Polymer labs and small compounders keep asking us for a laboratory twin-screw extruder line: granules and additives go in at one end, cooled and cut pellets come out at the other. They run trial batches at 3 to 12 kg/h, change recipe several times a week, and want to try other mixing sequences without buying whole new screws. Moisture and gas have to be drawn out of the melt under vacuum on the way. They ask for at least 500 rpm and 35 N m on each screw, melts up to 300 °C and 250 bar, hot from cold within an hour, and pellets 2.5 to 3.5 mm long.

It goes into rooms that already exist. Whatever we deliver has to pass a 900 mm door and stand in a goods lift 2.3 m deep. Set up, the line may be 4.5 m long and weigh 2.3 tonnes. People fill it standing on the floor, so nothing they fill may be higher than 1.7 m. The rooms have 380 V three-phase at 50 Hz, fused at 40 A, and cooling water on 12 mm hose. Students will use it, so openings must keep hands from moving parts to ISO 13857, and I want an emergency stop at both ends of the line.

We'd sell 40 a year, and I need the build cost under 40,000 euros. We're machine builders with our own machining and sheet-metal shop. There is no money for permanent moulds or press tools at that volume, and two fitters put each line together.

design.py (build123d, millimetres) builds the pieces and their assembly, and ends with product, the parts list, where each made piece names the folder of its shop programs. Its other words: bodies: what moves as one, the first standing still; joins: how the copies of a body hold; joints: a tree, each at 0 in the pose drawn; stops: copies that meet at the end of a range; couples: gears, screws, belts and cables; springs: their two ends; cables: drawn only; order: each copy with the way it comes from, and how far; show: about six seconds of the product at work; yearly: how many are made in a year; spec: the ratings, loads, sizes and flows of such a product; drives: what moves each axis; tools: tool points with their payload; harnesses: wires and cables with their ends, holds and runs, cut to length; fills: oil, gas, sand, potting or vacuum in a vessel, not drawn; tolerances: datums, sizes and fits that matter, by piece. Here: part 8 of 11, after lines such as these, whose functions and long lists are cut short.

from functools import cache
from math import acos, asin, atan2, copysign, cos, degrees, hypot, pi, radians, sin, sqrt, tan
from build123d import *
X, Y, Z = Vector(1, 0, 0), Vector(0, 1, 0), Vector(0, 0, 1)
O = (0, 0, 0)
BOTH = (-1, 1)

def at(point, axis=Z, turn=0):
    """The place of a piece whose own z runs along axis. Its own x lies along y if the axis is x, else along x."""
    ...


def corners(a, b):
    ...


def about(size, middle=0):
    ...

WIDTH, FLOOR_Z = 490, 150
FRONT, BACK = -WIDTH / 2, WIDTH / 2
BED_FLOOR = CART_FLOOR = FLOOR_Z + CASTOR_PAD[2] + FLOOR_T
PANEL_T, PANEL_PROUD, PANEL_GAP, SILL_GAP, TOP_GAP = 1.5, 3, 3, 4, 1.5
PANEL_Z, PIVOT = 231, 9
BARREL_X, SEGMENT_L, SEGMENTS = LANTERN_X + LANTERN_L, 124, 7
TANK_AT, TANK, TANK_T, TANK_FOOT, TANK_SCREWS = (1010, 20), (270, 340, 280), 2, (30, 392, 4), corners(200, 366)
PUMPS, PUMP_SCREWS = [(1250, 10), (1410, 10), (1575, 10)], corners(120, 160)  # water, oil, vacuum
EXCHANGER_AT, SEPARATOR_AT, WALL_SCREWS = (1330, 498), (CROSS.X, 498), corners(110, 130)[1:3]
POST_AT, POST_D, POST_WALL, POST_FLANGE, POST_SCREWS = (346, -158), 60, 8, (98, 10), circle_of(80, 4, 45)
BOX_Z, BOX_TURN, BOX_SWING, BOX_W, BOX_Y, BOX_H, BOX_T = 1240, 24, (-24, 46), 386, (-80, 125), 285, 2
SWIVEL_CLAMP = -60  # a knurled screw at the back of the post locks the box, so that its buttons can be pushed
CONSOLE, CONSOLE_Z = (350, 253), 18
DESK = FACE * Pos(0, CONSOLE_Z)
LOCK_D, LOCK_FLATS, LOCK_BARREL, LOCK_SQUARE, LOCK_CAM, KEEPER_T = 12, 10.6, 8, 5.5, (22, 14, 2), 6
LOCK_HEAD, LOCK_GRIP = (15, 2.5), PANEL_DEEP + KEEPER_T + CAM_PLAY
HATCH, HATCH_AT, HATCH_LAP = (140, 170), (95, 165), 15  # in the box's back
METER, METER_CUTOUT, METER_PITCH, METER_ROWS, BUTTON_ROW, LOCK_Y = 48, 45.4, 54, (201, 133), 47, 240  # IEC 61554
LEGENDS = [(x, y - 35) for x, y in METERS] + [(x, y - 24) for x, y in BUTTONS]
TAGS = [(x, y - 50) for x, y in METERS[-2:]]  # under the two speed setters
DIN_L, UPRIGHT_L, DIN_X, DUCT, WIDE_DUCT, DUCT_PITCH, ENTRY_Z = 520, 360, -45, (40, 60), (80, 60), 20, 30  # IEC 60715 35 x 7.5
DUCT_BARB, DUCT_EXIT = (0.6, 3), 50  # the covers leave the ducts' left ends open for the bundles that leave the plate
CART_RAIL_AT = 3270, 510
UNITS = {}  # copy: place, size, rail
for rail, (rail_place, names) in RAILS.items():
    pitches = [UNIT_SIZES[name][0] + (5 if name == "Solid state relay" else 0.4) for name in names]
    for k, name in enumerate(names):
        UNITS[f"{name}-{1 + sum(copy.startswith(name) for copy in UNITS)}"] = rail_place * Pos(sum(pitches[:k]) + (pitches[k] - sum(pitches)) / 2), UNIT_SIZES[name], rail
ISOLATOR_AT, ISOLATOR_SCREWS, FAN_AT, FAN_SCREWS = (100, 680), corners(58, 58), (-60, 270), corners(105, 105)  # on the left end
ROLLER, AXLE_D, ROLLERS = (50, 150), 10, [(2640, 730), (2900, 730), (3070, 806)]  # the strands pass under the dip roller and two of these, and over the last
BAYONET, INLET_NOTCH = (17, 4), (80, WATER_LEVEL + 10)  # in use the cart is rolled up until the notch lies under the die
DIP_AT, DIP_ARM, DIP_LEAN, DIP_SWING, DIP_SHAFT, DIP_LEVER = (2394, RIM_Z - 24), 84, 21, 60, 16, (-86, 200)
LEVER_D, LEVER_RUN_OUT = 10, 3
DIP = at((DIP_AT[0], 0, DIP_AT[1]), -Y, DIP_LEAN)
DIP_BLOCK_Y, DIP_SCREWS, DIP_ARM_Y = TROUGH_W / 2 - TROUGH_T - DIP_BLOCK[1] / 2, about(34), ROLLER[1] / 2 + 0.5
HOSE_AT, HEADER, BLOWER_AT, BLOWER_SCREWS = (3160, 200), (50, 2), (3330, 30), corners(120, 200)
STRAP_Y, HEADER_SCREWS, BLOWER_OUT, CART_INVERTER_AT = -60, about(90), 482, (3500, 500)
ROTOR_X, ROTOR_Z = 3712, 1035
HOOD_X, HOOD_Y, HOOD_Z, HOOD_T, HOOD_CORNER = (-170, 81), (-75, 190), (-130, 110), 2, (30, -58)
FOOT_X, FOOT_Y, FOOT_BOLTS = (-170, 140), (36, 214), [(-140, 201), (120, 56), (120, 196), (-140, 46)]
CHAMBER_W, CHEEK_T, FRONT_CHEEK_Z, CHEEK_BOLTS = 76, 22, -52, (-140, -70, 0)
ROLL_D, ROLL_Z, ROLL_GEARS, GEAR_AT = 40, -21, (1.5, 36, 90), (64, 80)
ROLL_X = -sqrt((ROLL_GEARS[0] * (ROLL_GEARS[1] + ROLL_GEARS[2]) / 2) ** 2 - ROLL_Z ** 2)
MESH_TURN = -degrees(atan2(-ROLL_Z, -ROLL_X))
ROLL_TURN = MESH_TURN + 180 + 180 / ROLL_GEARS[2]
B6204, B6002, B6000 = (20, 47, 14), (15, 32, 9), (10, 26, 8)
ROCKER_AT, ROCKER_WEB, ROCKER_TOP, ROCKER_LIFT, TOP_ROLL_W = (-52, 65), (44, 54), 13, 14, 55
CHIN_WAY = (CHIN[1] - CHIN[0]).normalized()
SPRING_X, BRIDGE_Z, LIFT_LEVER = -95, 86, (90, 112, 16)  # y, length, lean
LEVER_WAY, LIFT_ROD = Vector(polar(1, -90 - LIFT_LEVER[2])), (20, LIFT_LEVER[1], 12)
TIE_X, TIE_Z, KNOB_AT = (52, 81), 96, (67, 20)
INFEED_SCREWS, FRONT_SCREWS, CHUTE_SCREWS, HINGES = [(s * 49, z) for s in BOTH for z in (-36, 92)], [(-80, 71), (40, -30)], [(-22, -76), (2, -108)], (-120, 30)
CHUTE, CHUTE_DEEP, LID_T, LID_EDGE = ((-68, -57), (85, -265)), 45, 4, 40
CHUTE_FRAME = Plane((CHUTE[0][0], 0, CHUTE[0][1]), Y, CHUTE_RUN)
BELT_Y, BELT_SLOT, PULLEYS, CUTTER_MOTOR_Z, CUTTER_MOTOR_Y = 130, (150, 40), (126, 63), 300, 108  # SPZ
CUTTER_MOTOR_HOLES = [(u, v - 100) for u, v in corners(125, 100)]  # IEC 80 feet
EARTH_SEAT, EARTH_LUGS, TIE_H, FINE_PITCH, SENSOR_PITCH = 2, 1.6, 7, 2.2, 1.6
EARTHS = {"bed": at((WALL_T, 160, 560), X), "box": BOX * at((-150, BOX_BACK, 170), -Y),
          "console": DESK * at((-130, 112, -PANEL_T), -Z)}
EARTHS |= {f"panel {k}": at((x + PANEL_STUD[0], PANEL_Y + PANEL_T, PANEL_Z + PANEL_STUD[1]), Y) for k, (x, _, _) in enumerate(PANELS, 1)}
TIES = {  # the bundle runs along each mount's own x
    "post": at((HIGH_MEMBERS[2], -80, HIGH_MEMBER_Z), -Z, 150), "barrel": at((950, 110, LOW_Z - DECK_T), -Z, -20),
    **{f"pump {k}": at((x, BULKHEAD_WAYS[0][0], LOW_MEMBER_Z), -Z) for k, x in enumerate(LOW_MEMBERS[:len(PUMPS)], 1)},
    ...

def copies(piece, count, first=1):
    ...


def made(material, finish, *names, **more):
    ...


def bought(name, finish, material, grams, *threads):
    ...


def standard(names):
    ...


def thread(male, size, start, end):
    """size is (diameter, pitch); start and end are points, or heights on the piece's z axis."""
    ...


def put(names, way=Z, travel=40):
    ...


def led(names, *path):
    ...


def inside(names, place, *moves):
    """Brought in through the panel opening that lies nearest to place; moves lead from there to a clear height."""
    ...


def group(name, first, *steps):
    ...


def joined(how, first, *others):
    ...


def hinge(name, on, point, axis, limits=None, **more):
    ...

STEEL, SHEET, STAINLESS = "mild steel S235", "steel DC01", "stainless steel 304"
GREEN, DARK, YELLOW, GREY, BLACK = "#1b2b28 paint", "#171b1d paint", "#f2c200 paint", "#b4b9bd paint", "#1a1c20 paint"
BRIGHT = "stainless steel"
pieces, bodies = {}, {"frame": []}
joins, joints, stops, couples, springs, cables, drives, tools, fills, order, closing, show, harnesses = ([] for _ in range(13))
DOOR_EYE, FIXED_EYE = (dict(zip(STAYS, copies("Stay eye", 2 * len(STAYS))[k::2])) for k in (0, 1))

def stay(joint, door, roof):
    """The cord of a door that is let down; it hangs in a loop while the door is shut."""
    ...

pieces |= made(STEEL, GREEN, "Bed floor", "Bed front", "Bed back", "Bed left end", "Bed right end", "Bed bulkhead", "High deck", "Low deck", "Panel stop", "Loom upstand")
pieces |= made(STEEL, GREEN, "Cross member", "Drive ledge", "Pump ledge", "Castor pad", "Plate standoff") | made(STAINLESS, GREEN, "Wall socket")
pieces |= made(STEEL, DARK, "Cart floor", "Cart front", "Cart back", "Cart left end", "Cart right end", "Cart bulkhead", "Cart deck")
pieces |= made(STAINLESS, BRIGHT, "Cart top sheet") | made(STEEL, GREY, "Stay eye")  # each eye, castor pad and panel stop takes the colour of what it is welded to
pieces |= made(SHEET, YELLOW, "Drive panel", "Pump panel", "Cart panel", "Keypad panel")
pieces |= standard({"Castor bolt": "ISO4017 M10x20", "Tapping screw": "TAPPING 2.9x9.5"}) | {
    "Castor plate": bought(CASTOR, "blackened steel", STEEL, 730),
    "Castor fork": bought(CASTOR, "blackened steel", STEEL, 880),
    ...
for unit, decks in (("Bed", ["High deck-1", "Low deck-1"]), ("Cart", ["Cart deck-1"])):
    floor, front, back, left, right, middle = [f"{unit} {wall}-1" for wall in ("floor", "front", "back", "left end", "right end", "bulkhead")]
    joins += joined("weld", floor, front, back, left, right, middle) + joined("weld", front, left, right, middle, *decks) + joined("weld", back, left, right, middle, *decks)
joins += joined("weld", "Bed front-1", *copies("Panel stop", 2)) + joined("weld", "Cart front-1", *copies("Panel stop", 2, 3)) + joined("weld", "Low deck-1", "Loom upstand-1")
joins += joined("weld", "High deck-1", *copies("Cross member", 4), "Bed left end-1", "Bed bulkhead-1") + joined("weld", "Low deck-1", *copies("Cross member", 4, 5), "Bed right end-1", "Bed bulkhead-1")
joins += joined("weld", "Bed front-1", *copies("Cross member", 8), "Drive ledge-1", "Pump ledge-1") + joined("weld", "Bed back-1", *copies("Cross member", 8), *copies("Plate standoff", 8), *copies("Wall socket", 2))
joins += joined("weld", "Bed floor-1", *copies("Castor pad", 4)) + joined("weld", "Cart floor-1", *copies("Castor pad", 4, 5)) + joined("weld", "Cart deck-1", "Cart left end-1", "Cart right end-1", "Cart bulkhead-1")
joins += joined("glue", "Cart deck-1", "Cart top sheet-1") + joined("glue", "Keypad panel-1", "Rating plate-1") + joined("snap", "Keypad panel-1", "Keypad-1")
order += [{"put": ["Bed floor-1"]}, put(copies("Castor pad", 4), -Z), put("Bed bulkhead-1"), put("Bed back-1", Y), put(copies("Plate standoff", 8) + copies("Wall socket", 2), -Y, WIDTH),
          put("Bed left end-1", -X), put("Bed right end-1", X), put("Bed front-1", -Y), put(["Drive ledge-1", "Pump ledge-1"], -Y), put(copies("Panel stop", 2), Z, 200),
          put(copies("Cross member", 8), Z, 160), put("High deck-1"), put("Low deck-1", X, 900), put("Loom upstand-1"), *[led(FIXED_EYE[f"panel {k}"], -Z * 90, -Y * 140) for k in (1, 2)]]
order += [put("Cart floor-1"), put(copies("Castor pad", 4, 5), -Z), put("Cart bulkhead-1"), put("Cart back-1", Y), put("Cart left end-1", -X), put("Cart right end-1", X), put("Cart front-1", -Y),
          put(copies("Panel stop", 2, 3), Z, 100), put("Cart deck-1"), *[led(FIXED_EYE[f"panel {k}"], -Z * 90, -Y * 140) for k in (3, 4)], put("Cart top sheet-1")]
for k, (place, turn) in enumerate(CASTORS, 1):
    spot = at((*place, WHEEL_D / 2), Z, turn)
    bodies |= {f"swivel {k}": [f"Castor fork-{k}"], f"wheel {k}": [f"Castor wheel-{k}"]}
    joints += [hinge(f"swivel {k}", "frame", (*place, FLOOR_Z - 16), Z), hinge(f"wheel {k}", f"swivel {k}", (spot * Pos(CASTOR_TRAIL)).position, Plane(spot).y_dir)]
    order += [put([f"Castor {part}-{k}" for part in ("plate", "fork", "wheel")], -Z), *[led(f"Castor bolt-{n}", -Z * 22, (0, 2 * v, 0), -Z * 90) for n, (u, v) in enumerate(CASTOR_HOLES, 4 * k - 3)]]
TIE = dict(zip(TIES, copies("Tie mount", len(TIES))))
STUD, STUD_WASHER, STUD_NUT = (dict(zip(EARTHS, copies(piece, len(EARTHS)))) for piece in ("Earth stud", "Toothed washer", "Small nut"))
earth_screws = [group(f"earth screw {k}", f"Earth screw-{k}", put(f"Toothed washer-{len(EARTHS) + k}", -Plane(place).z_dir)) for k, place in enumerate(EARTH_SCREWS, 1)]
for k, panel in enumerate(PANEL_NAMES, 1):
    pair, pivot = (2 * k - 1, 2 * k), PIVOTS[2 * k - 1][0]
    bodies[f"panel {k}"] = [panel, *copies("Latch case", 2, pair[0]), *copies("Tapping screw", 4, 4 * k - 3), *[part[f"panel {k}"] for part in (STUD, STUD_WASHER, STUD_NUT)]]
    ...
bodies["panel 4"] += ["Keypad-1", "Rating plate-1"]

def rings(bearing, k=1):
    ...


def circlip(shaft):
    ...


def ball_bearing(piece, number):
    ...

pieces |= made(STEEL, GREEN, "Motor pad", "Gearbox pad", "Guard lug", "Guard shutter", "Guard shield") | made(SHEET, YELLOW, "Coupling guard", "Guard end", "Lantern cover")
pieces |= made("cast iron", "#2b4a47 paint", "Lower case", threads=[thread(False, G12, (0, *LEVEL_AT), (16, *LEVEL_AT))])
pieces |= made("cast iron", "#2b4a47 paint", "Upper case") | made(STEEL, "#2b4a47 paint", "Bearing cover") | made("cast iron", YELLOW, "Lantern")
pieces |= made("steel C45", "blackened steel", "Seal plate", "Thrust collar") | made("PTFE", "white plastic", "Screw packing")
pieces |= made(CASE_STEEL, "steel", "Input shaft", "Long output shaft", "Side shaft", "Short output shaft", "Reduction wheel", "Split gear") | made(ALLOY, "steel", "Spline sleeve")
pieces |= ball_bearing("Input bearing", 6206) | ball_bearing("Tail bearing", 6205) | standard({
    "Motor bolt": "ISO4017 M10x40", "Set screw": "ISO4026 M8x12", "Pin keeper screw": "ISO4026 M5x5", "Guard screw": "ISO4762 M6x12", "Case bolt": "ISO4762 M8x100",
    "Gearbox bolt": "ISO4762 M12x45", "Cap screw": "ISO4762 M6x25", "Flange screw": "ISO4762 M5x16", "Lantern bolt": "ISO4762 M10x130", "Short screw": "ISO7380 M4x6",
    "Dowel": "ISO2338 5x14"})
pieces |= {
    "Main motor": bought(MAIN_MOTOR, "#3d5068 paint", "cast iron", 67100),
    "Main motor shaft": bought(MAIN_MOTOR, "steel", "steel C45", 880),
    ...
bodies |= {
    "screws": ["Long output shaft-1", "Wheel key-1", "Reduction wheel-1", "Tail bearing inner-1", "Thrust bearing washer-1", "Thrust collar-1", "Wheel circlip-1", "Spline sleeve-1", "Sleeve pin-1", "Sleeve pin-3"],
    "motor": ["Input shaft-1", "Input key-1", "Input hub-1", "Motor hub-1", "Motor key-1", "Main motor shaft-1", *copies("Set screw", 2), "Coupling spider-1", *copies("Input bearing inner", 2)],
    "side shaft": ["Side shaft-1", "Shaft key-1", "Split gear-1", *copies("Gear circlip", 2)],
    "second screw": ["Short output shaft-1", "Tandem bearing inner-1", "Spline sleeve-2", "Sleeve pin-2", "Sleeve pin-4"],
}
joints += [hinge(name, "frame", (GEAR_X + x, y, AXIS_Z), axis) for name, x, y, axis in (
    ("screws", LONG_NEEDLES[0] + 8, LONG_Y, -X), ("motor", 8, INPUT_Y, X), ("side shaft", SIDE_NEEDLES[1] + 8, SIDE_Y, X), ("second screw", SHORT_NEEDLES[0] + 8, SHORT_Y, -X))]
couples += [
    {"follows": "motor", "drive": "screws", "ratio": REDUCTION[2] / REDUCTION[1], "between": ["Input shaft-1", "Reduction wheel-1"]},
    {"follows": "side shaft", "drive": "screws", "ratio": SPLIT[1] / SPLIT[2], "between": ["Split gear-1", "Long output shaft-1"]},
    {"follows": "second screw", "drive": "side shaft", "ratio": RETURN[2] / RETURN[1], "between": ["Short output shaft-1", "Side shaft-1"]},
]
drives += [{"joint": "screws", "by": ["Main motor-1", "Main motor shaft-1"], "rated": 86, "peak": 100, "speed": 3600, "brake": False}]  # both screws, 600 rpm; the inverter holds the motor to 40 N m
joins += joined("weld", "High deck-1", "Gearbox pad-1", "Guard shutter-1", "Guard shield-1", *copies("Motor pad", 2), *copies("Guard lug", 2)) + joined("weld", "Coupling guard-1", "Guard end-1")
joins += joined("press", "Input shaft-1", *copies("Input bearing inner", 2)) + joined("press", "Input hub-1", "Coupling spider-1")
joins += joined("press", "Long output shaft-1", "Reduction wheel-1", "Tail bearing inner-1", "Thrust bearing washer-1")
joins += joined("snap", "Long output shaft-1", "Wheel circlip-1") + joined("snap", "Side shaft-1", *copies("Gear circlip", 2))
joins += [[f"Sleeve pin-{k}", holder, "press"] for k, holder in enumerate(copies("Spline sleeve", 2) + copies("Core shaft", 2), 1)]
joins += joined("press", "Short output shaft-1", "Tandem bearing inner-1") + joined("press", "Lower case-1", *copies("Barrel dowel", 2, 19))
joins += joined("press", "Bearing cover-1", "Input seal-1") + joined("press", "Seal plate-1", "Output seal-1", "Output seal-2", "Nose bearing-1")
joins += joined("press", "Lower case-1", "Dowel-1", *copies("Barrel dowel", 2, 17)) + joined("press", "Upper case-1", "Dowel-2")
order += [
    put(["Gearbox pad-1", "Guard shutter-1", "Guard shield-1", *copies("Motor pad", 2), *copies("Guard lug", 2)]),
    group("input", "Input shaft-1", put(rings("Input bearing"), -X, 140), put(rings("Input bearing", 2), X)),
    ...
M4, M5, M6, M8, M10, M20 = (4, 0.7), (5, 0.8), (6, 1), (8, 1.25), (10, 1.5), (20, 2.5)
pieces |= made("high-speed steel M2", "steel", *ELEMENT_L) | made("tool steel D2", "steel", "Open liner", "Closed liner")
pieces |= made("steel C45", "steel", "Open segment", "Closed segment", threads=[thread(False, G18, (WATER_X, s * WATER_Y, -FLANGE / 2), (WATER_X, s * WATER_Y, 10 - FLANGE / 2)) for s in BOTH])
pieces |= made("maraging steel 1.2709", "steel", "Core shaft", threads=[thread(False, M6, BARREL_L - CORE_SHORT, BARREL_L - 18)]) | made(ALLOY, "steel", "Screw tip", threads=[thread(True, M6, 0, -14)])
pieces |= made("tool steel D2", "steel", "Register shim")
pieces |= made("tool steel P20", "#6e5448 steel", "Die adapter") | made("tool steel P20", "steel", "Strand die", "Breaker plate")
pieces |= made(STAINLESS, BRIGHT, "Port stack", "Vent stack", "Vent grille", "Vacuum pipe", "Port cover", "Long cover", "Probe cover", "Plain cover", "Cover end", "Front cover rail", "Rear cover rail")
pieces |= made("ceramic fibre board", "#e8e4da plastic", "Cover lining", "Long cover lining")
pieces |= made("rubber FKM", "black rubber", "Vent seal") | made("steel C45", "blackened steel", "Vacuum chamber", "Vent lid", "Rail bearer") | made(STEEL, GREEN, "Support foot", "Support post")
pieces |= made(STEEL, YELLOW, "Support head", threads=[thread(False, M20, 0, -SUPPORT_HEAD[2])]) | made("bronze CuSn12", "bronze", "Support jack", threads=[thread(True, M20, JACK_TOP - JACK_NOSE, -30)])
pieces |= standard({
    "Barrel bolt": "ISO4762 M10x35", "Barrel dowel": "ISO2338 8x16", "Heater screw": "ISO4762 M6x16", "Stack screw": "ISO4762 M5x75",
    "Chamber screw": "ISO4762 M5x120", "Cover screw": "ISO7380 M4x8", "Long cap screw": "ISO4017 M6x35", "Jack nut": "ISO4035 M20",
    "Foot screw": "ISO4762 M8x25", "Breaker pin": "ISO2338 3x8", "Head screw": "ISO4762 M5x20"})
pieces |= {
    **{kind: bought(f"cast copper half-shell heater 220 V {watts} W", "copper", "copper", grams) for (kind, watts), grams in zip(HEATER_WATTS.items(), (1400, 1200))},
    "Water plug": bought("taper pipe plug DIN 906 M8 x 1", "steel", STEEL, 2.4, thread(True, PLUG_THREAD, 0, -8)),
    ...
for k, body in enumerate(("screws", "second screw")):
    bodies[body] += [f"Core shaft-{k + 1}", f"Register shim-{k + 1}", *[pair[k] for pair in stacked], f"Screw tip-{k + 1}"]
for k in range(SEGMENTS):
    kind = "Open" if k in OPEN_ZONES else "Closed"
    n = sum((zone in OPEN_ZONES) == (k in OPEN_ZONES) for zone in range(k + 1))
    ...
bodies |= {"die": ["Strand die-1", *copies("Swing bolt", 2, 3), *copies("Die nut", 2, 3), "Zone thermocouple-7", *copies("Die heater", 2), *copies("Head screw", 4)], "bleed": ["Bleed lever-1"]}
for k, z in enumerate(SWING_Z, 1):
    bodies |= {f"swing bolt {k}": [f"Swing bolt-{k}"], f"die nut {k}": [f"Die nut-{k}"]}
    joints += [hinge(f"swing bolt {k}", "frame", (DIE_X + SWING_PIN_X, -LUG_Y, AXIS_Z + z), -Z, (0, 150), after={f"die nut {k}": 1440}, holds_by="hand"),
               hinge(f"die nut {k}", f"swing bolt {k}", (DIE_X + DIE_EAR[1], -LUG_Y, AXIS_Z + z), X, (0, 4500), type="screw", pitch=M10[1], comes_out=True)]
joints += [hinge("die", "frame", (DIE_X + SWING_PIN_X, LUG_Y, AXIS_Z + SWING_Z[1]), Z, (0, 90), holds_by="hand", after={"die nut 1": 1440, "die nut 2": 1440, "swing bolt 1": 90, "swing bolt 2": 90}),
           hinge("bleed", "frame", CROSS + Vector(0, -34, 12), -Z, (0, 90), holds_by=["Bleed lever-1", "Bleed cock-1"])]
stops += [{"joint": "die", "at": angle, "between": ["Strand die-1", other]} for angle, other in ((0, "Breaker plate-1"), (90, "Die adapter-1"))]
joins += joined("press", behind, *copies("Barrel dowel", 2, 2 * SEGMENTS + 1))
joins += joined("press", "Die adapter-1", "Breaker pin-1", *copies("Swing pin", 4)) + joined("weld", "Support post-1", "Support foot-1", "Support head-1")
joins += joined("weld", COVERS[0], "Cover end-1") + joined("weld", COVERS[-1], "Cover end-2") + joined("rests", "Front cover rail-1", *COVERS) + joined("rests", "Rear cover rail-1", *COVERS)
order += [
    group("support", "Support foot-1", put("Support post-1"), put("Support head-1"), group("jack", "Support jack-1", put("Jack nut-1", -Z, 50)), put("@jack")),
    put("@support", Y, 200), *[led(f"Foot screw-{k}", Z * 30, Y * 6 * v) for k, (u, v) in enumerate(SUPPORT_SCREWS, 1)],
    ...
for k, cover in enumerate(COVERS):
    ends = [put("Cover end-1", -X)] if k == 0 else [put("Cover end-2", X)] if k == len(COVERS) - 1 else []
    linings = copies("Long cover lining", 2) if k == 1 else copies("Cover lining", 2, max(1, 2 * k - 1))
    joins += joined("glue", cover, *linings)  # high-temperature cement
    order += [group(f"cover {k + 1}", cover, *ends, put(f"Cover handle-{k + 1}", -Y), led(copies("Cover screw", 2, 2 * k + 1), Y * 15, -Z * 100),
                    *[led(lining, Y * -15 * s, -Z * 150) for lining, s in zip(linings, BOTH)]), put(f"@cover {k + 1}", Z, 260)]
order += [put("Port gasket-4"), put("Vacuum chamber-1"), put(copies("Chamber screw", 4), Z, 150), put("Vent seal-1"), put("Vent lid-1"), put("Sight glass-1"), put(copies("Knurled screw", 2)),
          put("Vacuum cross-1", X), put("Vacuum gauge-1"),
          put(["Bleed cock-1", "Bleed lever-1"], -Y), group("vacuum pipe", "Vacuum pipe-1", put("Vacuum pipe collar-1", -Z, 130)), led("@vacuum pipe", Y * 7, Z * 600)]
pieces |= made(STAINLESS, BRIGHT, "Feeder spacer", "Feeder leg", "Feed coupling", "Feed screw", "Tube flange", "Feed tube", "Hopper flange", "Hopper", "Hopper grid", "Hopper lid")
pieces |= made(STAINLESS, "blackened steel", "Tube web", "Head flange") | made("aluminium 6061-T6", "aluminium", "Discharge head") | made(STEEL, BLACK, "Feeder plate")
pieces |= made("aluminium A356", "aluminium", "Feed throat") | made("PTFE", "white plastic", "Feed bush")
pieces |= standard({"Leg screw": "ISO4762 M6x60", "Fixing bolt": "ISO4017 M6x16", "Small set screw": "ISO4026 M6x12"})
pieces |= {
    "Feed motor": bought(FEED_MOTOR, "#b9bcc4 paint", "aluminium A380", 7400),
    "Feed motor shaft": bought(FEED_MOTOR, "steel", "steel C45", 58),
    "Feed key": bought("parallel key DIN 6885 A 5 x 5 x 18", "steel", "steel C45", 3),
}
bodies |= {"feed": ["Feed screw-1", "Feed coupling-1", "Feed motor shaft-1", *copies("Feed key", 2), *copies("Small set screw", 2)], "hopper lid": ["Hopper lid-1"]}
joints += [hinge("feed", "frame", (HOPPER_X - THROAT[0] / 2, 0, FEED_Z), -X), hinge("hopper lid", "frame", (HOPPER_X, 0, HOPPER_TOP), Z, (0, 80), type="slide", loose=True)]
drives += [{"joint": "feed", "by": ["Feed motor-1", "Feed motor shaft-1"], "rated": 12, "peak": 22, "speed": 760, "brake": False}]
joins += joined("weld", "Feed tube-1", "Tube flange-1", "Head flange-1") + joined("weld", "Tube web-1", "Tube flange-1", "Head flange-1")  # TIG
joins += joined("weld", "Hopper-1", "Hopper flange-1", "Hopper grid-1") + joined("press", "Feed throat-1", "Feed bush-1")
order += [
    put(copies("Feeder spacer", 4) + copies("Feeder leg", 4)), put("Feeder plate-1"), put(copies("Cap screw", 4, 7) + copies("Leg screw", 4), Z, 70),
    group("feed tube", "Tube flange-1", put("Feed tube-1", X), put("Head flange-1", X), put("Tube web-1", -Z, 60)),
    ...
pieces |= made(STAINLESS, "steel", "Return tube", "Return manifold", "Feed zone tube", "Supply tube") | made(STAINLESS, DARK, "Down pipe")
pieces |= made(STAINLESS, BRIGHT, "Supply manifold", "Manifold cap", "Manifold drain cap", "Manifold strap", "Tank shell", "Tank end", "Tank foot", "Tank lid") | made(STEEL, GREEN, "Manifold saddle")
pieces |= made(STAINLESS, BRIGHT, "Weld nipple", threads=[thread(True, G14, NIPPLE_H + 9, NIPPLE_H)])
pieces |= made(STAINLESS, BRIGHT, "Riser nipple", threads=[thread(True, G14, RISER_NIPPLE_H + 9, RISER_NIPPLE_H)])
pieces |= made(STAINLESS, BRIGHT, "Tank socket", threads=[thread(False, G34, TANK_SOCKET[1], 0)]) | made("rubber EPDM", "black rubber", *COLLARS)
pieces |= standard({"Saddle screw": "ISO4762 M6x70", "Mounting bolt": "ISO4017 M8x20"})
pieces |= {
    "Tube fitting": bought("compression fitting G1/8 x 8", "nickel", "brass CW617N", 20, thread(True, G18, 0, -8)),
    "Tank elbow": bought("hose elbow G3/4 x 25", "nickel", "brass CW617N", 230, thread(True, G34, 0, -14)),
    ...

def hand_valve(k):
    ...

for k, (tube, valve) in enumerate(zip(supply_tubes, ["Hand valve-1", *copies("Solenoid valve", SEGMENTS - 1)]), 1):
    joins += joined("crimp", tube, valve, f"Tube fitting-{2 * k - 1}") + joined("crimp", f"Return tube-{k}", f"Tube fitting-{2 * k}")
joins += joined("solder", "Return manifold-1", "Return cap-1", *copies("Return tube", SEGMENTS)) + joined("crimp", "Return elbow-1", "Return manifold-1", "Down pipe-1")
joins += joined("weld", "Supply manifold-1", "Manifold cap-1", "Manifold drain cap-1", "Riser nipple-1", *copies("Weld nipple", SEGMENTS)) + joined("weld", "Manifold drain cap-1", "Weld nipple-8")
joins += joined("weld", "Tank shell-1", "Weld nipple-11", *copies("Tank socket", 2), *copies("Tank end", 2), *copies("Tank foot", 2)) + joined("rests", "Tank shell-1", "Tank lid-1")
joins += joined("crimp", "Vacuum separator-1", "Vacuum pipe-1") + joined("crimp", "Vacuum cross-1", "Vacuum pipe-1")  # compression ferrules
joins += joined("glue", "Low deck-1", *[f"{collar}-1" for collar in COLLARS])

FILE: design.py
fills += [{"in": "Tank shell-1", "of": "water", "litres": 22}, {"in": "Lower case-1", "of": "mineral oil", "litres": 4.3}]  # each stands in its sight glass
order += [
    group("supply", "Supply manifold-1", put("Manifold cap-1", -X), put("Manifold drain cap-1", X), put(copies("Weld nipple", 7)), put("Riser nipple-1", -Y), put("Weld nipple-8", X),
          hand_valve(1), hand_valve(2), *[put([f"Solenoid valve-{k}", f"Valve coil-{k}"]) for k in range(1, SEGMENTS)]),
    led("@supply", -Z * 30, -Y * 200), put(copies("Manifold saddle", 2), -Y, 160), led(copies("Manifold strap", 2), Z * 2, -Y * 160), put(copies("Saddle screw", 4), Z, 80),
    group("riser", ["Supply riser-1", "Riser nut-1"], put("Riser collar-1", -Z, 80)), led("@riser", -Y * 12, Z * 130, -Y * 100),
    inside("Heat exchanger-1", (EXCHANGER_AT[0], 0, 0)), inside("Vacuum separator-1", (SEPARATOR_AT[0], 0, 0), -Z * 40), put(copies("Mounting bolt", 4, 13), -Y, WIDTH),
    hand_valve(5),
    *[inside(f"Mounting bolt-{k}", (TANK_AT[0] + u, 0, 0), Z * 330, X * 40) for k, (u, v) in enumerate(TANK_SCREWS, 25)],
]
for k, (pump, place) in enumerate(zip(("Water pump-1", "Oil pump-1", "Vacuum pump-1"), PUMPS)):
    order += [inside(pump, (*place, 0), Z * (PANEL_Z - BED_FLOOR)), *[inside(f"Mounting bolt-{n}", (place[0] + u, 0, 0), Z * 21, X * 0.2 * u, Y * (FRONT + 28 - place[1] - v), Z * 60) for n, (u, v) in enumerate(PUMP_SCREWS, 4 * k + 1)]]

# Control box and switchgear
ISOLATOR, CAM_LOCK = "lockable main switch, 3 poles, 380 V 63 A", "keyed cam lock M12 x 24, quarter turn, with detent"
pieces |= made(STAINLESS, BRIGHT, "Post flange", "Post") | made(STEEL, "zinc steel", "Box spigot") | made("galvanised steel DX51D", "zinc steel", "Switchgear plate")
pieces |= made(SHEET, GREY, "Box shell", "Box side", "Box front", "Console", "Hatch cover") | made(STEEL, GREY, "Pivot lug", "Lock keeper", "Box doubler")
pieces |= standard({"Button screw": "ISO7380 M5x12", "Long button screw": "ISO7380 M4x16"})
pieces |= {piece: bought(name, finish, "PC", 45, thread(True, (22, 1), 0, -14)) for piece, name, finish in (
    ("Buzzer", "panel buzzer 22, 24 V 0.5 W", "black plastic"), ("Stop button", "latching emergency stop button 22, head 40, 2 NC, 24 V", "#e0303c plastic"),
    ("Selector", "selector switch 22, 1 NO and 1 NC, 24 V", "black plastic"), ("Speed dial", "panel potentiometer 22, 10k", "grey plastic"))}
pieces |= {piece: bought(name, "light grey plastic", "PA6 V0", grams) for piece, name, grams in (
    ("Control breaker", "circuit breaker 1 pole C4, 220 V", 120), ("Main breaker", "circuit breaker 3 poles C40, 380 V", 380), ("Drive breaker", "circuit breaker 3 poles C20, 380 V", 360),
    ("Motor breaker", "motor circuit breaker 380 V, 1 to 4 A", 280), ("Heater breaker", "circuit breaker 1 pole B13, 220 V", 120), ("Power supply", "rail power supply 24 V 60 W", 330),
    ("Power contactor", "contactor 380 V 40 A, coil 24 V", 850), ("Contactor", "contactor 380 V 9 A, coil 24 V", 340),
    ("Safety relay", "safety relay 24 V, two channels", 190), ("Thermal cut-out", "safety temperature limiter (thermal cut-out), 8 inputs type K, 400 C, hand reset, 24 V", 260),
    ("Solid state relay", "solid-state relay 220 V 20 A with heat sink", 260), ("Terminal strip", "two-level terminal blocks with bridges, 28 ways", 130))}
pieces |= {"Toothed washer": bought("toothed lock washer DIN 6798 A 5.3", "zinc steel", "spring steel", 0.3)}
pieces |= made("FR4", "green plastic", "Interlock board") | standard({"Small nut": "ISO4032 M5", "Earth screw": "ISO4017 M5x10", "Board screw": "ISO4762 M3x6"})

pieces |= {
    "Swivel clamp screw": bought("knurled screw DIN 464 M8 x 12", BRIGHT, STAINLESS, 57, thread(True, M8, 0, -12)),
    "Lock case": bought(CAM_LOCK, "chrome", "zinc", 11, thread(True, (LOCK_D, 1), 0, -LOCK_GRIP + 0.1)),
    "Lock barrel": bought(CAM_LOCK, "chrome", "zinc", 8, thread(False, M4, -LOCK_GRIP - LOCK_CAM[2] + 0.2, 6 - LOCK_GRIP)),
    "Lock nut": bought("lock nut M12 x 1", "zinc steel", STEEL, 2, thread(False, (LOCK_D, 1), 0, 3)),
    "Lock cam": bought("straight lock cam 22, square 5.5", "zinc steel", STEEL, 5),
    "Temperature controller": bought("temperature controller 48 x 48, heat and cool outputs, 220 V 4 W", "#46525e plastic", "PC V0", 130),
    "Panel meter": bought("melt pressure and temperature meter 48 x 48, inputs 4-20 mA and type K, limit relay, 220 V 4 W", "#464c6a plastic", "PC V0", 130),
    "Speed setter": bought("set-point station 48 x 48 with keys, output 0-10 V, second display for a 0-10 V input, 220 V 4 W", "#464c6a plastic", "PC V0", 130),
    "Button nut": bought("lock nut M22 x 1", "black plastic", "PA6", 2, thread(False, (22, 1), 0, 5)),
    "Legend plate": bought("self-adhesive legend plate 44 x 10", "black plastic", "ABS", 0.4),
    "Speed tag": bought("self-adhesive legend plate 24 x 8", "dark grey plastic", "ABS", 0.2),
    "DIN rail": bought(f"DIN rail 35 x 7.5 x {DIN_L}", "zinc steel", SHEET, 180),
    "Short rail": bought(f"DIN rail 35 x 7.5 x {UPRIGHT_L}", "zinc steel", SHEET, 125),
    "Wiring duct": bought(f"slotted wiring duct 40 x 60 x {DIN_L}", "grey plastic", "PVC", 115),
    "Deck duct": bought(f"slotted wiring duct 80 x 60 x {DIN_L}", "black plastic", "PVC", 150),
    "Deck duct cover": bought(f"clip-on duct cover 80 x {DIN_L}", "black plastic", "PVC", 70),
    "Duct cover": bought(f"clip-on duct cover 40 x {DIN_L - DUCT_EXIT}", "grey plastic", "PVC", 35),
    "Short duct cover": bought(f"clip-on duct cover 40 x {UPRIGHT_L}", "grey plastic", "PVC", 27),
    "Short duct": bought(f"slotted wiring duct 40 x 60 x {UPRIGHT_L}", "grey plastic", "PVC", 80),
    "Tie mount": bought("self-adhesive cable tie mount 20 x 20", "white plastic", "PA6", 1.2),
    "Earth stud": bought("earthing weld stud M5 with flange", "copper", STEEL, 2.8, thread(True, M5, EARTH_SEAT, 12)),
    "Board stud": bought("tapped weld stud ISO 13918 IT 6 x 10, M3", "copper", STEEL, 1.8, thread(False, (3, 0.5), 0, -7)),
    "Main inverter": bought("inverter 380 V 5.5 kW", "dark grey plastic", "PC-ABS V0", 3600),
    "Small inverter": bought("inverter 380 V 0.75 kW", "dark grey plastic", "PC-ABS V0", 1100),
    "Filter fan": bought("filter fan 120, 220 V 18 W", "dark grey plastic", "ABS V0", 600),
    "Isolator": bought(ISOLATOR, "yellow plastic", "PA6 V0", 290),
    "Isolator handle": bought(ISOLATOR, "red plastic", "PA6 V0", 35),
}
desk = Plane(DESK)
CONSOLE_OPEN = round(90 + degrees(atan2(PIVOT + SILL_GAP, PIVOT) - asin(PIVOT / hypot(PIVOT, PIVOT + SILL_GAP))), 1)
console_pivot, lock_place = (DESK * Pos(CONSOLE[0] / 2, PIVOT, -PIVOT)).position, (DESK * Pos(0, LOCK_Y)).position
signs = copies("Legend plate", len(LEGENDS)) + copies("Speed tag", len(TAGS))
instruments = copies("Temperature controller", 8) + ["Panel meter-1"] + copies("Speed setter", 2)
buttons = ["Buzzer-1", "Stop button-1", *copies("Selector", 5)]
bodies |= {
    "control box": ["Box shell-1", "Box doubler-1", "Box spigot-1", "Box front-1", "Lock keeper-1", *copies("Box side", 2), *copies("Button screw", 4), *copies("Pivot lug", 2), *copies("Pivot screw", 2, 9)],
    "console": ["Console-1", *instruments, *buttons, *copies("Button nut", 7), *signs],
    "console lock": ["Lock barrel-1", "Lock cam-1", "Short screw-7"], "isolator": ["Isolator handle-1"], "swivel clamp": ["Swivel clamp screw-1"],
}
bodies["panel 4"] += ["Speed dial-1", "Button nut-8", TIE["keypad"]]
bodies["control box"] += ["Interlock board-1", *copies("Board stud", 4), *copies("Board screw", 4), STUD["box"], STUD_WASHER["box"], STUD_NUT["box"], TIE["box back"], TIE["box side"]]
bodies["control box"] += ["Hatch cover-1", *copies("Tapping screw", 4, 17)]
bodies["console"] += ["Lock case-1", "Lock nut-1", STUD["console"], STUD_WASHER["console"], STUD_NUT["console"], TIE["console"]]
joints += [hinge("swivel clamp", "frame", (POST_AT[0], POST_AT[1] + (POST_D - POST_WALL) / 2, BOX_Z + SWIVEL_CLAMP), Y, (0, 2520), type="screw", pitch=M8[1], comes_out=True),
           hinge("control box", "frame", (*POST_AT, BOX_Z - 20), Z, BOX_SWING, after={"swivel clamp": 360}, holds_by=["Swivel clamp screw-1", "Box spigot-1"]),
           hinge("console", "control box", console_pivot, desk.x_dir, (0, CONSOLE_OPEN), after={"console lock": 90}, holds_by="hand"),
           hinge("console lock", "console", lock_place, desk.z_dir, (0, 90), holds_by=["Lock barrel-1", "Lock case-1"]),
           hinge("isolator", "frame", (0, *ISOLATOR_AT), X, (0, 90), holds_by=["Isolator handle-1", "Isolator-1"])]
stay(next(joint for joint in joints if joint["name"] == "console"), "Console-1", "Box shell-1")
stops += [{"joint": "control box", "at": angle, "between": ["Box spigot-1", "Set screw-3"]} for angle in BOX_SWING]
stops += [{"joint": "console", "at": CONSOLE_OPEN, "between": ["Console-1", "Box front-1"]}]
joins += joined("weld", "Post-1", "Post flange-1") + joined("weld", "Box shell-1", "Box doubler-1", "Box front-1", "Lock keeper-1", *copies("Box side", 2)) + joined("weld", "Box front-1", *copies("Pivot lug", 2), *copies("Box side", 2))
joins += joined("snap", "Console-1", *instruments) + joined("glue", "Console-1", *signs)
joins += [[copy, rail, "snap"] for copy, (_, _, rail) in UNITS.items()]
joins += [[f"Duct cover-{k}", f"Wiring duct-{k}", "snap"] for k in (1, 2, 3)] + joined("snap", "Short duct-1", "Short duct cover-1") + joined("snap", "Deck duct-1", "Deck duct cover-1")
joins += [[wall, stud, "weld"] for stud, wall in zip(STUD.values(), ("Bed left end-1", "Box shell-1", "Console-1"))] + [["Box shell-1", stud, "weld"] for stud in copies("Board stud", 4)]
joins += [[mount, wall, "glue"] for mount, wall in zip(TIE.values(), (
    "Cross member-3", "Low deck-1", *copies("Cross member", 3, 5), "Cross member-3", *3 * ["Cart deck-1"], "Cart floor-1", "Rear cheek-1", "Keypad panel-1", "Box shell-1", "Box side-1", "Console-1", "Supply manifold-1"))]
cart_units = [copy for copy, (_, _, rail) in UNITS.items() if rail == "Short rail-2"]
order += [
    *[inside(TIE[key], place.position, Plane(place).z_dir * 90) for key, place in list(TIES.items())[:10]],
    *[inside(part["bed"], EARTHS["bed"].position, X * 20) for part in (STUD, STUD_WASHER, STUD_NUT)], earth_screws[0], put("@earth screw 1", -Y, WIDTH),
    put("Deck duct-1", Y, 130), led(copies("Cover screw", 2, 37), Z * 70, Y * 130),
    group("switchgear", "Switchgear plate-1", put([*copies("DIN rail", 2), "Short rail-1", *copies("Wiring duct", 3), "Short duct-1"], -Y),
          put(copies("Cover screw", 14, 17), -Y, 200), put([copy for copy in UNITS if copy not in cart_units], -Y, 200)),
    put("@switchgear", -Y, WIDTH), put(copies("Mounting bolt", 4, 31), -Y, WIDTH),
    led("Small inverter-1", X * 90, -Y * WIDTH), led("Main inverter-1", X * 90, -Y * WIDTH), *[led(screw, X * 200, -Y * WIDTH) for screw in copies("Cover screw", 4, 31)],
    put("Filter fan-1", -X, 60), put(["Isolator-1", "Isolator handle-1"], -X, 100), put(copies("Long button screw", 8), -X),
    group("post", "Post flange-1", put("Post-1")), put("@post"), put(copies("Cap screw", 4, 11)),
    group("instruments", "Console-1", put([DOOR_EYE["console"], STUD["console"]], -desk.z_dir), put(STUD_WASHER["console"], -desk.z_dir),
          put(instruments + buttons + signs, desk.z_dir, 90), put([*copies("Button nut", 7), TIE["console"]], -desk.z_dir, 90),
          put(["Lock case-1", "Lock barrel-1"], desk.z_dir), put([STUD_NUT["console"], "Lock nut-1"], -desk.z_dir, 90)),
    group("box", "Box shell-1", put(["Box doubler-1", FIXED_EYE["console"], *copies("Board stud", 4), STUD["box"]], desk.z_dir, 220),
          put("Lock keeper-1", -desk.y_dir + desk.z_dir, 60), group("box front", "Box front-1", put(copies("Pivot lug", 2), -desk.z_dir)), put("@box front", desk.z_dir),
          put("Box side-1", -desk.x_dir), put("Box side-2", desk.x_dir), led(TIE["box side"], desk.x_dir * 40, desk.z_dir * 200),
          *[led(names, desk.z_dir * 60, -Z * 30, desk.z_dir * 160) for names in ([STUD_WASHER["box"], TIE["box back"]], ["Interlock board-1", STUD_NUT["box"]], copies("Board screw", 4))],
          put("Box spigot-1", -Z), led(copies("Button screw", 4), Z * 60, desk.z_dir * 200),
          *[led(f"Pivot screw-{n}", desk.x_dir * -16 * s, desk.z_dir * 40) for n, s in zip((9, 10), BOTH)],
          led("@instruments", (desk.y_dir * cos(radians(60)) + desk.z_dir * sin(radians(60))) * 20, desk.z_dir * 120) | {"turn": {"at": console_pivot, "axis": desk.x_dir, "angle": 60}},
          *[led(copy, desk.z_dir * -80, desk.x_dir * HATCH_AT[0] - Z * 60, desk.z_dir * -120) for copy in ("Lock cam-1", "Short screw-7")]),
    put("@box", Z, 90), put("Set screw-3", Y), put("Swivel clamp screw-1", Y),
]
closing[:0] = [led("Deck duct cover-1", Z * 10, Y * 130), put("Short duct cover-1", -Y, WIDTH), led(copies("Duct cover", 3), -Y * 70, X * 40, -Y * WIDTH), put("Hatch cover-1", -desk.z_dir), put(copies("Tapping screw", 4, 17), -desk.z_dir)]

# Trough and air knife
LEVER_STEEL = "stainless steel 17-4PH"  # bar as sold, aged to H1150
pieces |= made(STAINLESS, BRIGHT, "Trough", "Trough inlet end", "Trough end", "Trough foot", "Overflow pipe", "Axle lug", "Roller axle", "Dip arm", "Dip axle", "Air knife", "Air knife floor", "Air knife end", "Air knife stub")
pieces |= made(STAINLESS, BRIGHT, "Dip shaft", threads=[thread(False, M10, (0, DIP_SHAFT / 2, -DIP_LEVER[0]), (0, -DIP_SHAFT / 2, -DIP_LEVER[0]))])
pieces |= made(LEVER_STEEL, BRIGHT, "Dip lever", threads=[thread(True, M10, DIP_SHAFT / 2 + LEVER_RUN_OUT, 2 - DIP_SHAFT / 2)])
pieces |= made("acetal (POM)", "dark grey plastic", "Guide roller") | made("aluminium 6061-T6", "aluminium", "Dip block", "Dip stop block") | made(STEEL, DARK, "Air header", "Header cap", "Header stub", "Header strap")
pieces |= standard({"Roller clip": "DIN6799 8"})
pieces |= {hose: bought("air hose 34 x 42", "#1b5fb5 rubber", "silicone", grams) for hose, grams in (("Front air hose", 150), ("Rear air hose", 150), ("Blower hose", 60))}
pieces |= {
    "Hose clip": bought("worm-drive hose clip 32-50", BRIGHT, STAINLESS, 18),
    "Blower": bought("ring blower 80 m3/h, 380 V 0.55 kW", "grey paint", "aluminium A380", 13000),
}
bodies["dip"] = ["Dip shaft-1", "Dip axle-1", "Dip lever-1", *copies("Dip arm", 2), *copies("Button screw", 2, 5)]
bodies |= {f"roller {k}": [f"Guide roller-{k}"] for k in (1, 2, 3, 4)} | {"dip clamp": ["Knurled screw-3"]}
joints += [hinge(f"roller {k}", "frame", (x, 0, z), Y) for k, (x, z) in enumerate(ROLLERS, 1)]
joints += [hinge("dip clamp", "frame", (DIP_AT[0], DIP_BLOCK_Y, DIP_AT[1] + 12), Z, (0, 2880), type="screw", pitch=M5[1], comes_out=True),
           hinge("dip", "frame", (DIP_AT[0], DIP_BLOCK_Y, DIP_AT[1]), -Y, (0, DIP_SWING), after={"dip clamp": 360}, holds_by=["Knurled screw-3", "Dip shaft-1"]),
           hinge("roller 4", "dip", (DIP * Pos(0, -DIP_ARM)).position, Y)]
stops += [{"joint": "dip", "at": angle, "between": ["Dip shaft-1", "Set screw-4"]} for angle in (0, DIP_SWING)]
joins += joined("weld", "Trough-1", "Overflow pipe-1", "Trough inlet end-1", "Trough end-1", *copies("Trough foot", 2), *copies("Axle lug", 6), *copies("Weld nipple", 2, 9))  # TIG
joins += joined("weld", "Air knife-1", "Air knife floor-1") + joined("weld", "Dip shaft-1", *copies("Dip arm", 2)) + joined("weld", "Air header-1", "Header strap-1", *copies("Header cap", 2), *copies("Header stub", 3))
for k, hose in enumerate(("Front air hose-1", "Rear air hose-1"), 1):
    joins += joined("weld", f"Air knife end-{k}", "Air knife-1", "Air knife floor-1", f"Air knife stub-{k}")
    joins += joined("press", hose, f"Air knife stub-{k}", f"Header stub-{k}") + joined("clamp", hose, f"Hose clip-{k}", f"Hose clip-{k + 2}")
joins += joined("press", "Blower hose-1", "Blower-1", "Header stub-3") + joined("clamp", "Blower hose-1", *copies("Hose clip", 2, 5))
fills += [{"in": "Trough-1", "of": "water", "litres": 25}]
pieces |= made("rubber EPDM", "black rubber", "Stub collar") | made("galvanised steel DX51D", "zinc steel", "Drip hood")
joins += joined("glue", "Cart top sheet-1", *copies("Stub collar", 2))
order += [
    group("header", "Air header-1", put("Header cap-1", -Y), put("Header cap-2", Y), put(["Header strap-1", *copies("Header stub", 2)]), put("Header stub-3", -Z)),
    inside("@header", (HOSE_AT[0], 0, 0), -Z * 120, X * 40), *[inside(f"Mounting bolt-{k}", (HOSE_AT[0] + x, 0, 0), -Z * 100) for k, x in enumerate(HEADER_SCREWS, 29)],
    led("Drip hood-1", -Y * 20, X * 60 - Z * 60, -Y * WIDTH), led("Short rail-2", -Y * 20, X * 40, -Y * WIDTH),
    *[inside(f"Cover screw-{k}", (x, 0, 0), -Y * 20) for k, x in enumerate(about(UPRIGHT_L - 20, CART_RAIL_AT[0]), 35)], put(copies("Stub collar", 2)),
    led(cart_units, -Y * 20, X * 60, -Y * WIDTH),
    inside("Blower-1", (*BLOWER_AT, 0), X * 60, Z * 70), *[inside(f"Mounting bolt-{k}", (BLOWER_AT[0] + u, 0, 0), Z * 250) for k, (u, v) in enumerate(BLOWER_SCREWS, 17)],
    led("Hose clip-5", Z * 45, -Y * WIDTH), led("Hose clip-6", -Z * 45, -Y * WIDTH), put("Blower hose-1", -Y, WIDTH),
    group("trough", "Trough-1", put("Trough inlet end-1", -X), put("Trough end-1", X), put([*copies("Trough foot", 2), "Weld nipple-9"], -Z), put("Weld nipple-10", Y),
          put(["Overflow pipe-1", *copies("Axle lug", 6)], Z, 230), hand_valve(3), hand_valve(4)),
    put("@trough", Z, 120), *[led(copies("Fixing bolt", 2, 14 + s), Z * 20, Y * s * 140) for s in BOTH],
]
for k in (1, 2, 3):
    joins += [[f"Roller axle-{k}", lug, "rests"] for lug in copies("Axle lug", 2, 2 * k - 1)]
    order += [group(f"guide {k}", f"Roller axle-{k}", put(f"Guide roller-{k}", Y, 200), put(copies("Roller clip", 2, 2 * k - 1), -X)), led(f"@guide {k}", Z * BAYONET[1], X * BAYONET[0], Z * 140)]
order += [
    group("dip frame", "Dip shaft-1", put("Dip arm-1", -Y, 60), put("Dip arm-2", Y, 60), group("dip roller", "Dip axle-1", put("Guide roller-4", Y, 160)), put("@dip roller", -Z, 60),
          put("Button screw-5", -Y), put("Button screw-6", Y), put("Dip lever-1", Plane(DIP).y_dir), put("Dip stop block-1", -Y), put("Dip block-1", Y), put(["Set screw-4", "Knurled screw-3"])),
    put("@dip frame", Z, 160), *[put(copies("Button screw", 2, 8 + s), Y * s) for s in BOTH],
    group("air knife", "Air knife-1", put("Air knife floor-1", -Z), put("Air knife end-1", -Y), put("Air knife stub-1", -Y), put("Air knife end-2", Y), put("Air knife stub-2", Y)),
    put("@air knife", Z, 60), *[put(copies("Button screw", 2, 12 + s), Y * s) for s in BOTH],
    *[led(f"Small nut-{len(EARTHS) + k}", Y * -12 * s, Z * 20, X * 60 * way, Z * 100) for k, (s, way) in enumerate(corners(2, 2), 1)],
    put("Hose clip-1", -Y), put("Hose clip-2", Y), put(copies("Hose clip", 2, 3)), put("Front air hose-1", Z - Y, 60), put("Rear air hose-1", Z + Y, 60),
]

# Pelletizer
CUTTER_MOTOR, LID_HINGE = "brake motor IEC 80 B3, 4 poles, 380 V 0.75 kW, spring-set brake 7.5 N m", "butt hinge 40 x 40 with a stop at 100 degrees"
LID_STUD = "press-in quarter-turn stud 6 with knob, spring and detent"
pieces |= made(STEEL, DARK, "Pedestal foot", "Motor shelf") | made(STEEL, YELLOW, "Pedestal", "Pedestal back") | made(STEEL, BLACK, "Pedestal top", "Hood spacer")
pieces |= made(SHEET, BLACK, "Infeed plate", "Hood front", "Hood end", "Gear hood", "Gear hood end") | made(STAINLESS, BRIGHT, "Chute", "Chute cover", "Chute bar", "Roll wiper")
pieces |= made("steel C45", "blackened steel", "Rear cheek", "Front cheek", "Knife carrier", "Knife eccentric", "Spring bridge", "Tie bar", "Rocker", "Rotor pulley", "Motor pulley")
pieces |= made("steel C45", "steel", "Rotor pinion", "Roll gear", "Lower roll", "Top roll core", "Top roll spacer", "Pinion spacer", "Roll gear spacer", "Strand guide") | made("tool steel D2", "steel", "Rotor") | made("high-speed steel M2", "steel", "Bed knife")
pieces |= made("steel C45", "steel", "Rocker shaft", threads=[thread(False, M10, *[LEVER_WAY * 10 * s + Z * LIFT_LEVER[0] for s in BOTH])])
pieces |= made(LEVER_STEEL, BRIGHT, "Lift lever", threads=[thread(True, M10, LIFT_ROD[0] / 2 + LEVER_RUN_OUT, 2 - LIFT_ROD[0] / 2), thread(True, M8, LIFT_LEVER[1] - 12, LIFT_LEVER[1])])
pieces |= made("rubber PU", "#c98a2b rubber", "Top roll tyre") | made("spring steel", "steel", "Roll spring") | made("aluminium 5052-H32", "aluminium", "Cutter lid")
pieces |= ball_bearing("Rotor bearing", 6204) | ball_bearing("Roll bearing", 6002) | ball_bearing("Top bearing", 6000) | standard({
    "Pulley screw": "ISO4026 M4x10", "Top roll pin": "ISO2338 10x75",
    "Shelf stud": "ROD M10x90", "Shelf nut": "ISO4032 M10", "Chute screw": "ISO7380 M5x8",
    "Hood front screw": "ISO4762 M5x25", "Hinge screw": "ISO7380 M4x12",
    "Lid switch screw": "ISO7380 M4x20"})
pieces |= {
    "Cutter motor": bought(CUTTER_MOTOR, "#3d5068 paint", "aluminium A380", 13500),
    "Cutter motor shaft": bought(CUTTER_MOTOR, "steel", "steel C45", 130),
    "Pinion key": bought("parallel key DIN 6885 A 6 x 6 x 14", "steel", "steel C45", 4),
    "Roll key": bought("parallel key DIN 6885 A 5 x 5 x 14", "steel", "steel C45", 3),
    "Roll circlip": circlip(B6002[0]) | {"grams": 0.8},
    "Belt": bought("V-belt SPZ 1762", "black rubber", "rubber CR", 125),
    "Ball knob": bought("ball knob 36, M8", "#b0303c plastic", "bakelite", 32, thread(False, M8, 0, 14)),
    "Top roll shim": bought("shim washer DIN 988 10 x 14 x 1", "steel", STEEL, 0.6),
    "Lid knob": bought(LID_STUD, "black plastic", STEEL, 30),
    "Lid knob cup": bought(LID_STUD, "blackened steel", STEEL, 7),
    "Lid switch": bought("coded magnetic safety switch, 2 contacts, 24 V", "yellow plastic", "PBT-GF30", 9),
    "Lid magnet": bought("coded actuator for a safety switch", "yellow plastic", "PBT-GF30", 9),
    "Fixed leaf": bought(LID_HINGE, BRIGHT, STAINLESS, 20),
    "Lid leaf": bought(LID_HINGE, BRIGHT, STAINLESS, 14),
}
bodies |= {
    "rotor": ["Rotor-1", "Pinion key-1", "Rotor pinion-1", "Pinion spacer-1", "Gear circlip-3", "Shaft key-2", "Rotor pulley-1", "Pulley screw-1", *copies("Rotor bearing inner", 2)],
    "cutter motor": ["Cutter motor shaft-1", "Shaft key-3", "Motor pulley-1", "Pulley screw-2"],
    "lower roll": ["Lower roll-1", "Roll key-1", "Roll gear-1", "Roll gear spacer-1", "Roll circlip-1", *copies("Roll bearing inner", 2)],
    "rocker": ["Rocker-1", "Rocker shaft-1", "Small set screw-3", "Lift lever-1", "Ball knob-1", "Top roll pin-1", "Top roll spacer-1", *copies("Top roll shim", 2), *copies("Top bearing inner", 2),
               "Roll wiper-1", *copies("Cover screw", 2, 39)],
    "top roll": ["Top roll core-1", "Top roll tyre-1", *copies("Top bearing outer", 2)],
    "cutter lid": ["Cutter lid-1", "Lid knob cup-1", *copies("Lid leaf", 2), *copies("Short screw", 4, 8), "Lid magnet-1", *copies("Long button screw", 2, 9)], "lid knob": ["Lid knob-1"],
}
knob_place = ROTOR_X + KNOB_AT[0], KNOB_AT[1], ROTOR_Z + HOOD_Z[1] + LID_T / 2

joints += [
    hinge("rotor", "frame", (ROTOR_X, CHAMBER_W / 2 + 7, ROTOR_Z), -Y), hinge("cutter motor", "frame", (ROTOR_X, CUTTER_MOTOR_Y - 10, CUTTER_MOTOR_Z), -Y),
    hinge("lower roll", "frame", (ROTOR_X + ROLL_X, CHAMBER_W / 2 + 4, ROTOR_Z + ROLL_Z), Y),
    hinge("rocker", "frame", (ROTOR_X + ROCKER_AT[0], CHAMBER_W / 2 + 10, ROTOR_Z + ROCKER_AT[1]), Y, (0, ROCKER_LIFT)),
    hinge("top roll", "rocker", (ROTOR_X + ROLL_X, TOP_ROLL_W / 2 - 4, ROTOR_Z + ROLL_Z + ROLL_D), -Y),
    hinge("cutter lid", "frame", (ROTOR_X + HINGES[0], LID_EDGE, ROTOR_Z + HOOD_Z[1] + LID_T + 4), -X, (0, 100), after={"lid knob": 90}, holds_by="hand"),
    hinge("lid knob", "cutter lid", knob_place, Z, (0, 90), holds_by=["Lid knob-1", "Lid knob cup-1"]),
]
stops += [{"joint": "rocker", "at": ROCKER_LIFT, "between": ["Rocker-1", "Long cap screw-3"]}]
couples += [
    {"follows": "cutter motor", "drive": "rotor", "between": ["Motor pulley-1", "Rotor pulley-1"], "belt": "Belt-1"},
    {"follows": "lower roll", "drive": "rotor", "ratio": ROLL_GEARS[1] / ROLL_GEARS[2], "between": ["Roll gear-1", "Rotor pinion-1"]},
    {"follows": "top roll", "drive": "lower roll", "ratio": 1, "between": ["Top roll tyre-1", "Lower roll-1"], "friction": True},
]
springs += [{"copy": "Roll spring-1", "from": ["rocker", [ROTOR_X + SPRING_X, 0, ROTOR_Z + ROCKER_WEB[1] - 2]], "to": ["frame", [ROTOR_X + SPRING_X, 0, ROTOR_Z + BRIDGE_Z + 3]]}]
drives += [{"joint": "rotor", "by": ["Cutter motor-1", "Cutter motor shaft-1"], "rated": 9.7, "peak": 19, "speed": 4200, "brake": True}]  # the brake stops the rotor in 0.2 s
joins += joined("weld", "Pedestal-1", "Pedestal back-1", "Pedestal foot-1", "Pedestal top-1") + joined("weld", "Pedestal back-1", "Pedestal foot-1", "Pedestal top-1")
joins += joined("weld", "Hood front-1", "Hood end-1", *copies("Hood spacer", 2)) + joined("weld", "Gear hood-1", "Gear hood end-1")
joins += joined("weld", "Chute-1", "Chute bar-1", "Chute cover-1") + joined("press", "Cutter lid-1", "Lid knob cup-1")
joins += joined("press", "Rotor-1", *copies("Rotor bearing inner", 2)) + joined("press", "Lower roll-1", *copies("Roll bearing inner", 2))
joins += joined("press", "Top roll core-1", *copies("Top bearing outer", 2)) + joined("glue", "Top roll core-1", "Top roll tyre-1")
joins += joined("press", "Knife carrier-1", *copies("Dowel", 4, 3)) + joined("press", "Spring bridge-1", *copies("Dowel", 2, 7))
joins += joined("press", "Rocker-1", "Top roll pin-1") + joined("snap", "Rotor-1", "Gear circlip-3") + joined("snap", "Lower roll-1", "Roll circlip-1")
rotor_side, roll_side, lever_way = Plane(at(O, Y, MESH_TURN)).x_dir, Plane(at(O, Y, ROLL_TURN)).x_dir, -Plane(at(O, Y, -LIFT_LEVER[2])).y_dir
order += [
    group("pedestal", "Pedestal foot-1", put("Pedestal-1"), put("Pedestal back-1"), put("Pedestal top-1"), put("Stop button-2", X, 60), put("Button nut-9", -X, 280)),
    group("cutting rotor", "Rotor-1", put(rings("Rotor bearing"), -Y), put(rings("Rotor bearing", 2), Y, 120)),
    group("feed roll", "Lower roll-1", put(rings("Roll bearing"), -Y), put(rings("Roll bearing", 2), Y, 60)),
    group("pressure roll", "Top roll core-1", put("Top roll tyre-1", Y, 70), put(rings("Top bearing"), -Y), put("Top roll spacer-1", Y, 60), put(rings("Top bearing", 2), Y)),
    group("roll rocker", "Rocker-1", put("@pressure roll", -Z, 60), put(copies("Top roll shim", 2), -Z, 60), put("Top roll pin-1", Y, 90),
          put("Roll wiper-1", Y.cross(CHIN_WAY), 60), put(copies("Cover screw", 2, 39), Y.cross(CHIN_WAY))),
    group("knife", "Knife carrier-1", put(["Dowel-3", "Dowel-5"], -Y), put(["Dowel-4", "Dowel-6"], Y), put(copies("Knife eccentric", 2)), put("Bed knife-1")),
    group("bridge", "Spring bridge-1", put("Dowel-7", -Y), put("Dowel-8", Y)),
    group("sprung rocker", "@roll rocker", put("Roll spring-1"), put("@bridge")),
    group("cutting head", "Rear cheek-1", put(TIE["cheek"], Y), put("Lid switch-1", -Y), put(copies("Lid switch screw", 2), -Y),
          put("@cutting rotor", -Y, 120), put("@feed roll", -Y, 140), put("@knife", -Y, 100), put("@sprung rocker", -Y, 100),
          put("Tie bar-1"), put(copies("Cap screw", 6, 21), Y), put("Front cheek-1", -Y), put(copies("Cap screw", 6, 15), -Y),
          put("Rocker shaft-1", Y, 130), put(["Small set screw-3", "Long cap screw-3"], Z, 60), put(copies("Flange screw", 2, 9), Z, 140), put(["Pinion spacer-1", "Roll gear spacer-1"], Y, 100),
          put("Pinion key-1", rotor_side), put("Rotor pinion-1", Y, 90), put("Roll key-1", roll_side, 15), put("Roll gear-1", Y), put(["Gear circlip-3", "Roll circlip-1"], Y, 70),
          put("Shaft key-2", rotor_side), put("Rotor pulley-1", Y), put("Pulley screw-1", Y.cross(rotor_side), 60)),
    put("@pedestal"), *[led(f"Foot screw-{k}", Z * 30, Y * (y - 120) * 4) for k, (x, y) in enumerate(FOOT_BOLTS, 5)],
    put("@cutting head"), led(copies("Foot screw", 3, 9), -Z * 30, -Y * 300),
    put("Small inverter-2", -Y, WIDTH), put(copies("Cover screw", 2, 41), -Y, WIDTH),
    group("cutter drive", "Motor shelf-1", put(["Cutter motor-1", "Cutter motor shaft-1"]), *[led(f"Mounting bolt-{k}", Z * 21, X * x) for k, (x, y) in enumerate(CUTTER_MOTOR_HOLES, 21)],
          put("Shaft key-3", X), put("Motor pulley-1", Y), put("Pulley screw-2", -Z)),
    inside(copies("Shelf stud", 4), (ROTOR_X, 0, 0), Z * 100, -X * 40), inside(copies("Shelf nut", 4), (ROTOR_X, 0, 0), Z * 60, -X * 40),
    inside("@cutter drive", (ROTOR_X, 0, 0), Z * 40, -X * 40), inside(copies("Shelf nut", 4, 5), (ROTOR_X, 0, 0), Z * 230, -X * 40),
    {"put": ["Belt-1"], "in_place": "threaded"},
    group("chute", "Chute-1", put("Chute bar-1", CHUTE_FRAME.y_dir, 60), put("Chute cover-1", CHUTE_FRAME.y_dir)),
    put("@chute", -Y, 120), led(copies("Chute screw", 2), -Y * 10, X * 200),
    group("infeed", "Infeed plate-1", put("Strand guide-1", -X, 60), put(copies("Button screw", 3, 15), X)), put("@infeed", -X, 70), put([*copies("Button screw", 4, 18), "Fixing bolt-17"], -X),
    group("front hood", "Hood front-1", put(["Hood end-1", *copies("Hood spacer", 2)], Y)), put("@front hood", -Y, 130), put(copies("Hood front screw", 2), -Y),
    group("rear hood", "Gear hood-1", put("Gear hood end-1", X)), put("@rear hood", Y, 170), put(copies("Button screw", 2, 22), Y),
    put("Lift lever-1", lever_way, 70), put("Ball knob-1", lever_way),
    group("lid", "Cutter lid-1", put(["Fixed leaf-1", "Lid leaf-1"]), put(["Fixed leaf-2", "Lid leaf-2"]), put(copies("Short screw", 4, 8)), put("Lid magnet-1", -Z), put(copies("Long button screw", 2, 9), -Z)),
    put("@lid"), put(copies("Hinge screw", 4)),
    put(["Lid knob cup-1", "Lid knob-1"]) | {"turn": {"at": knob_place, "axis": list(Z), "angle": 90}},
]
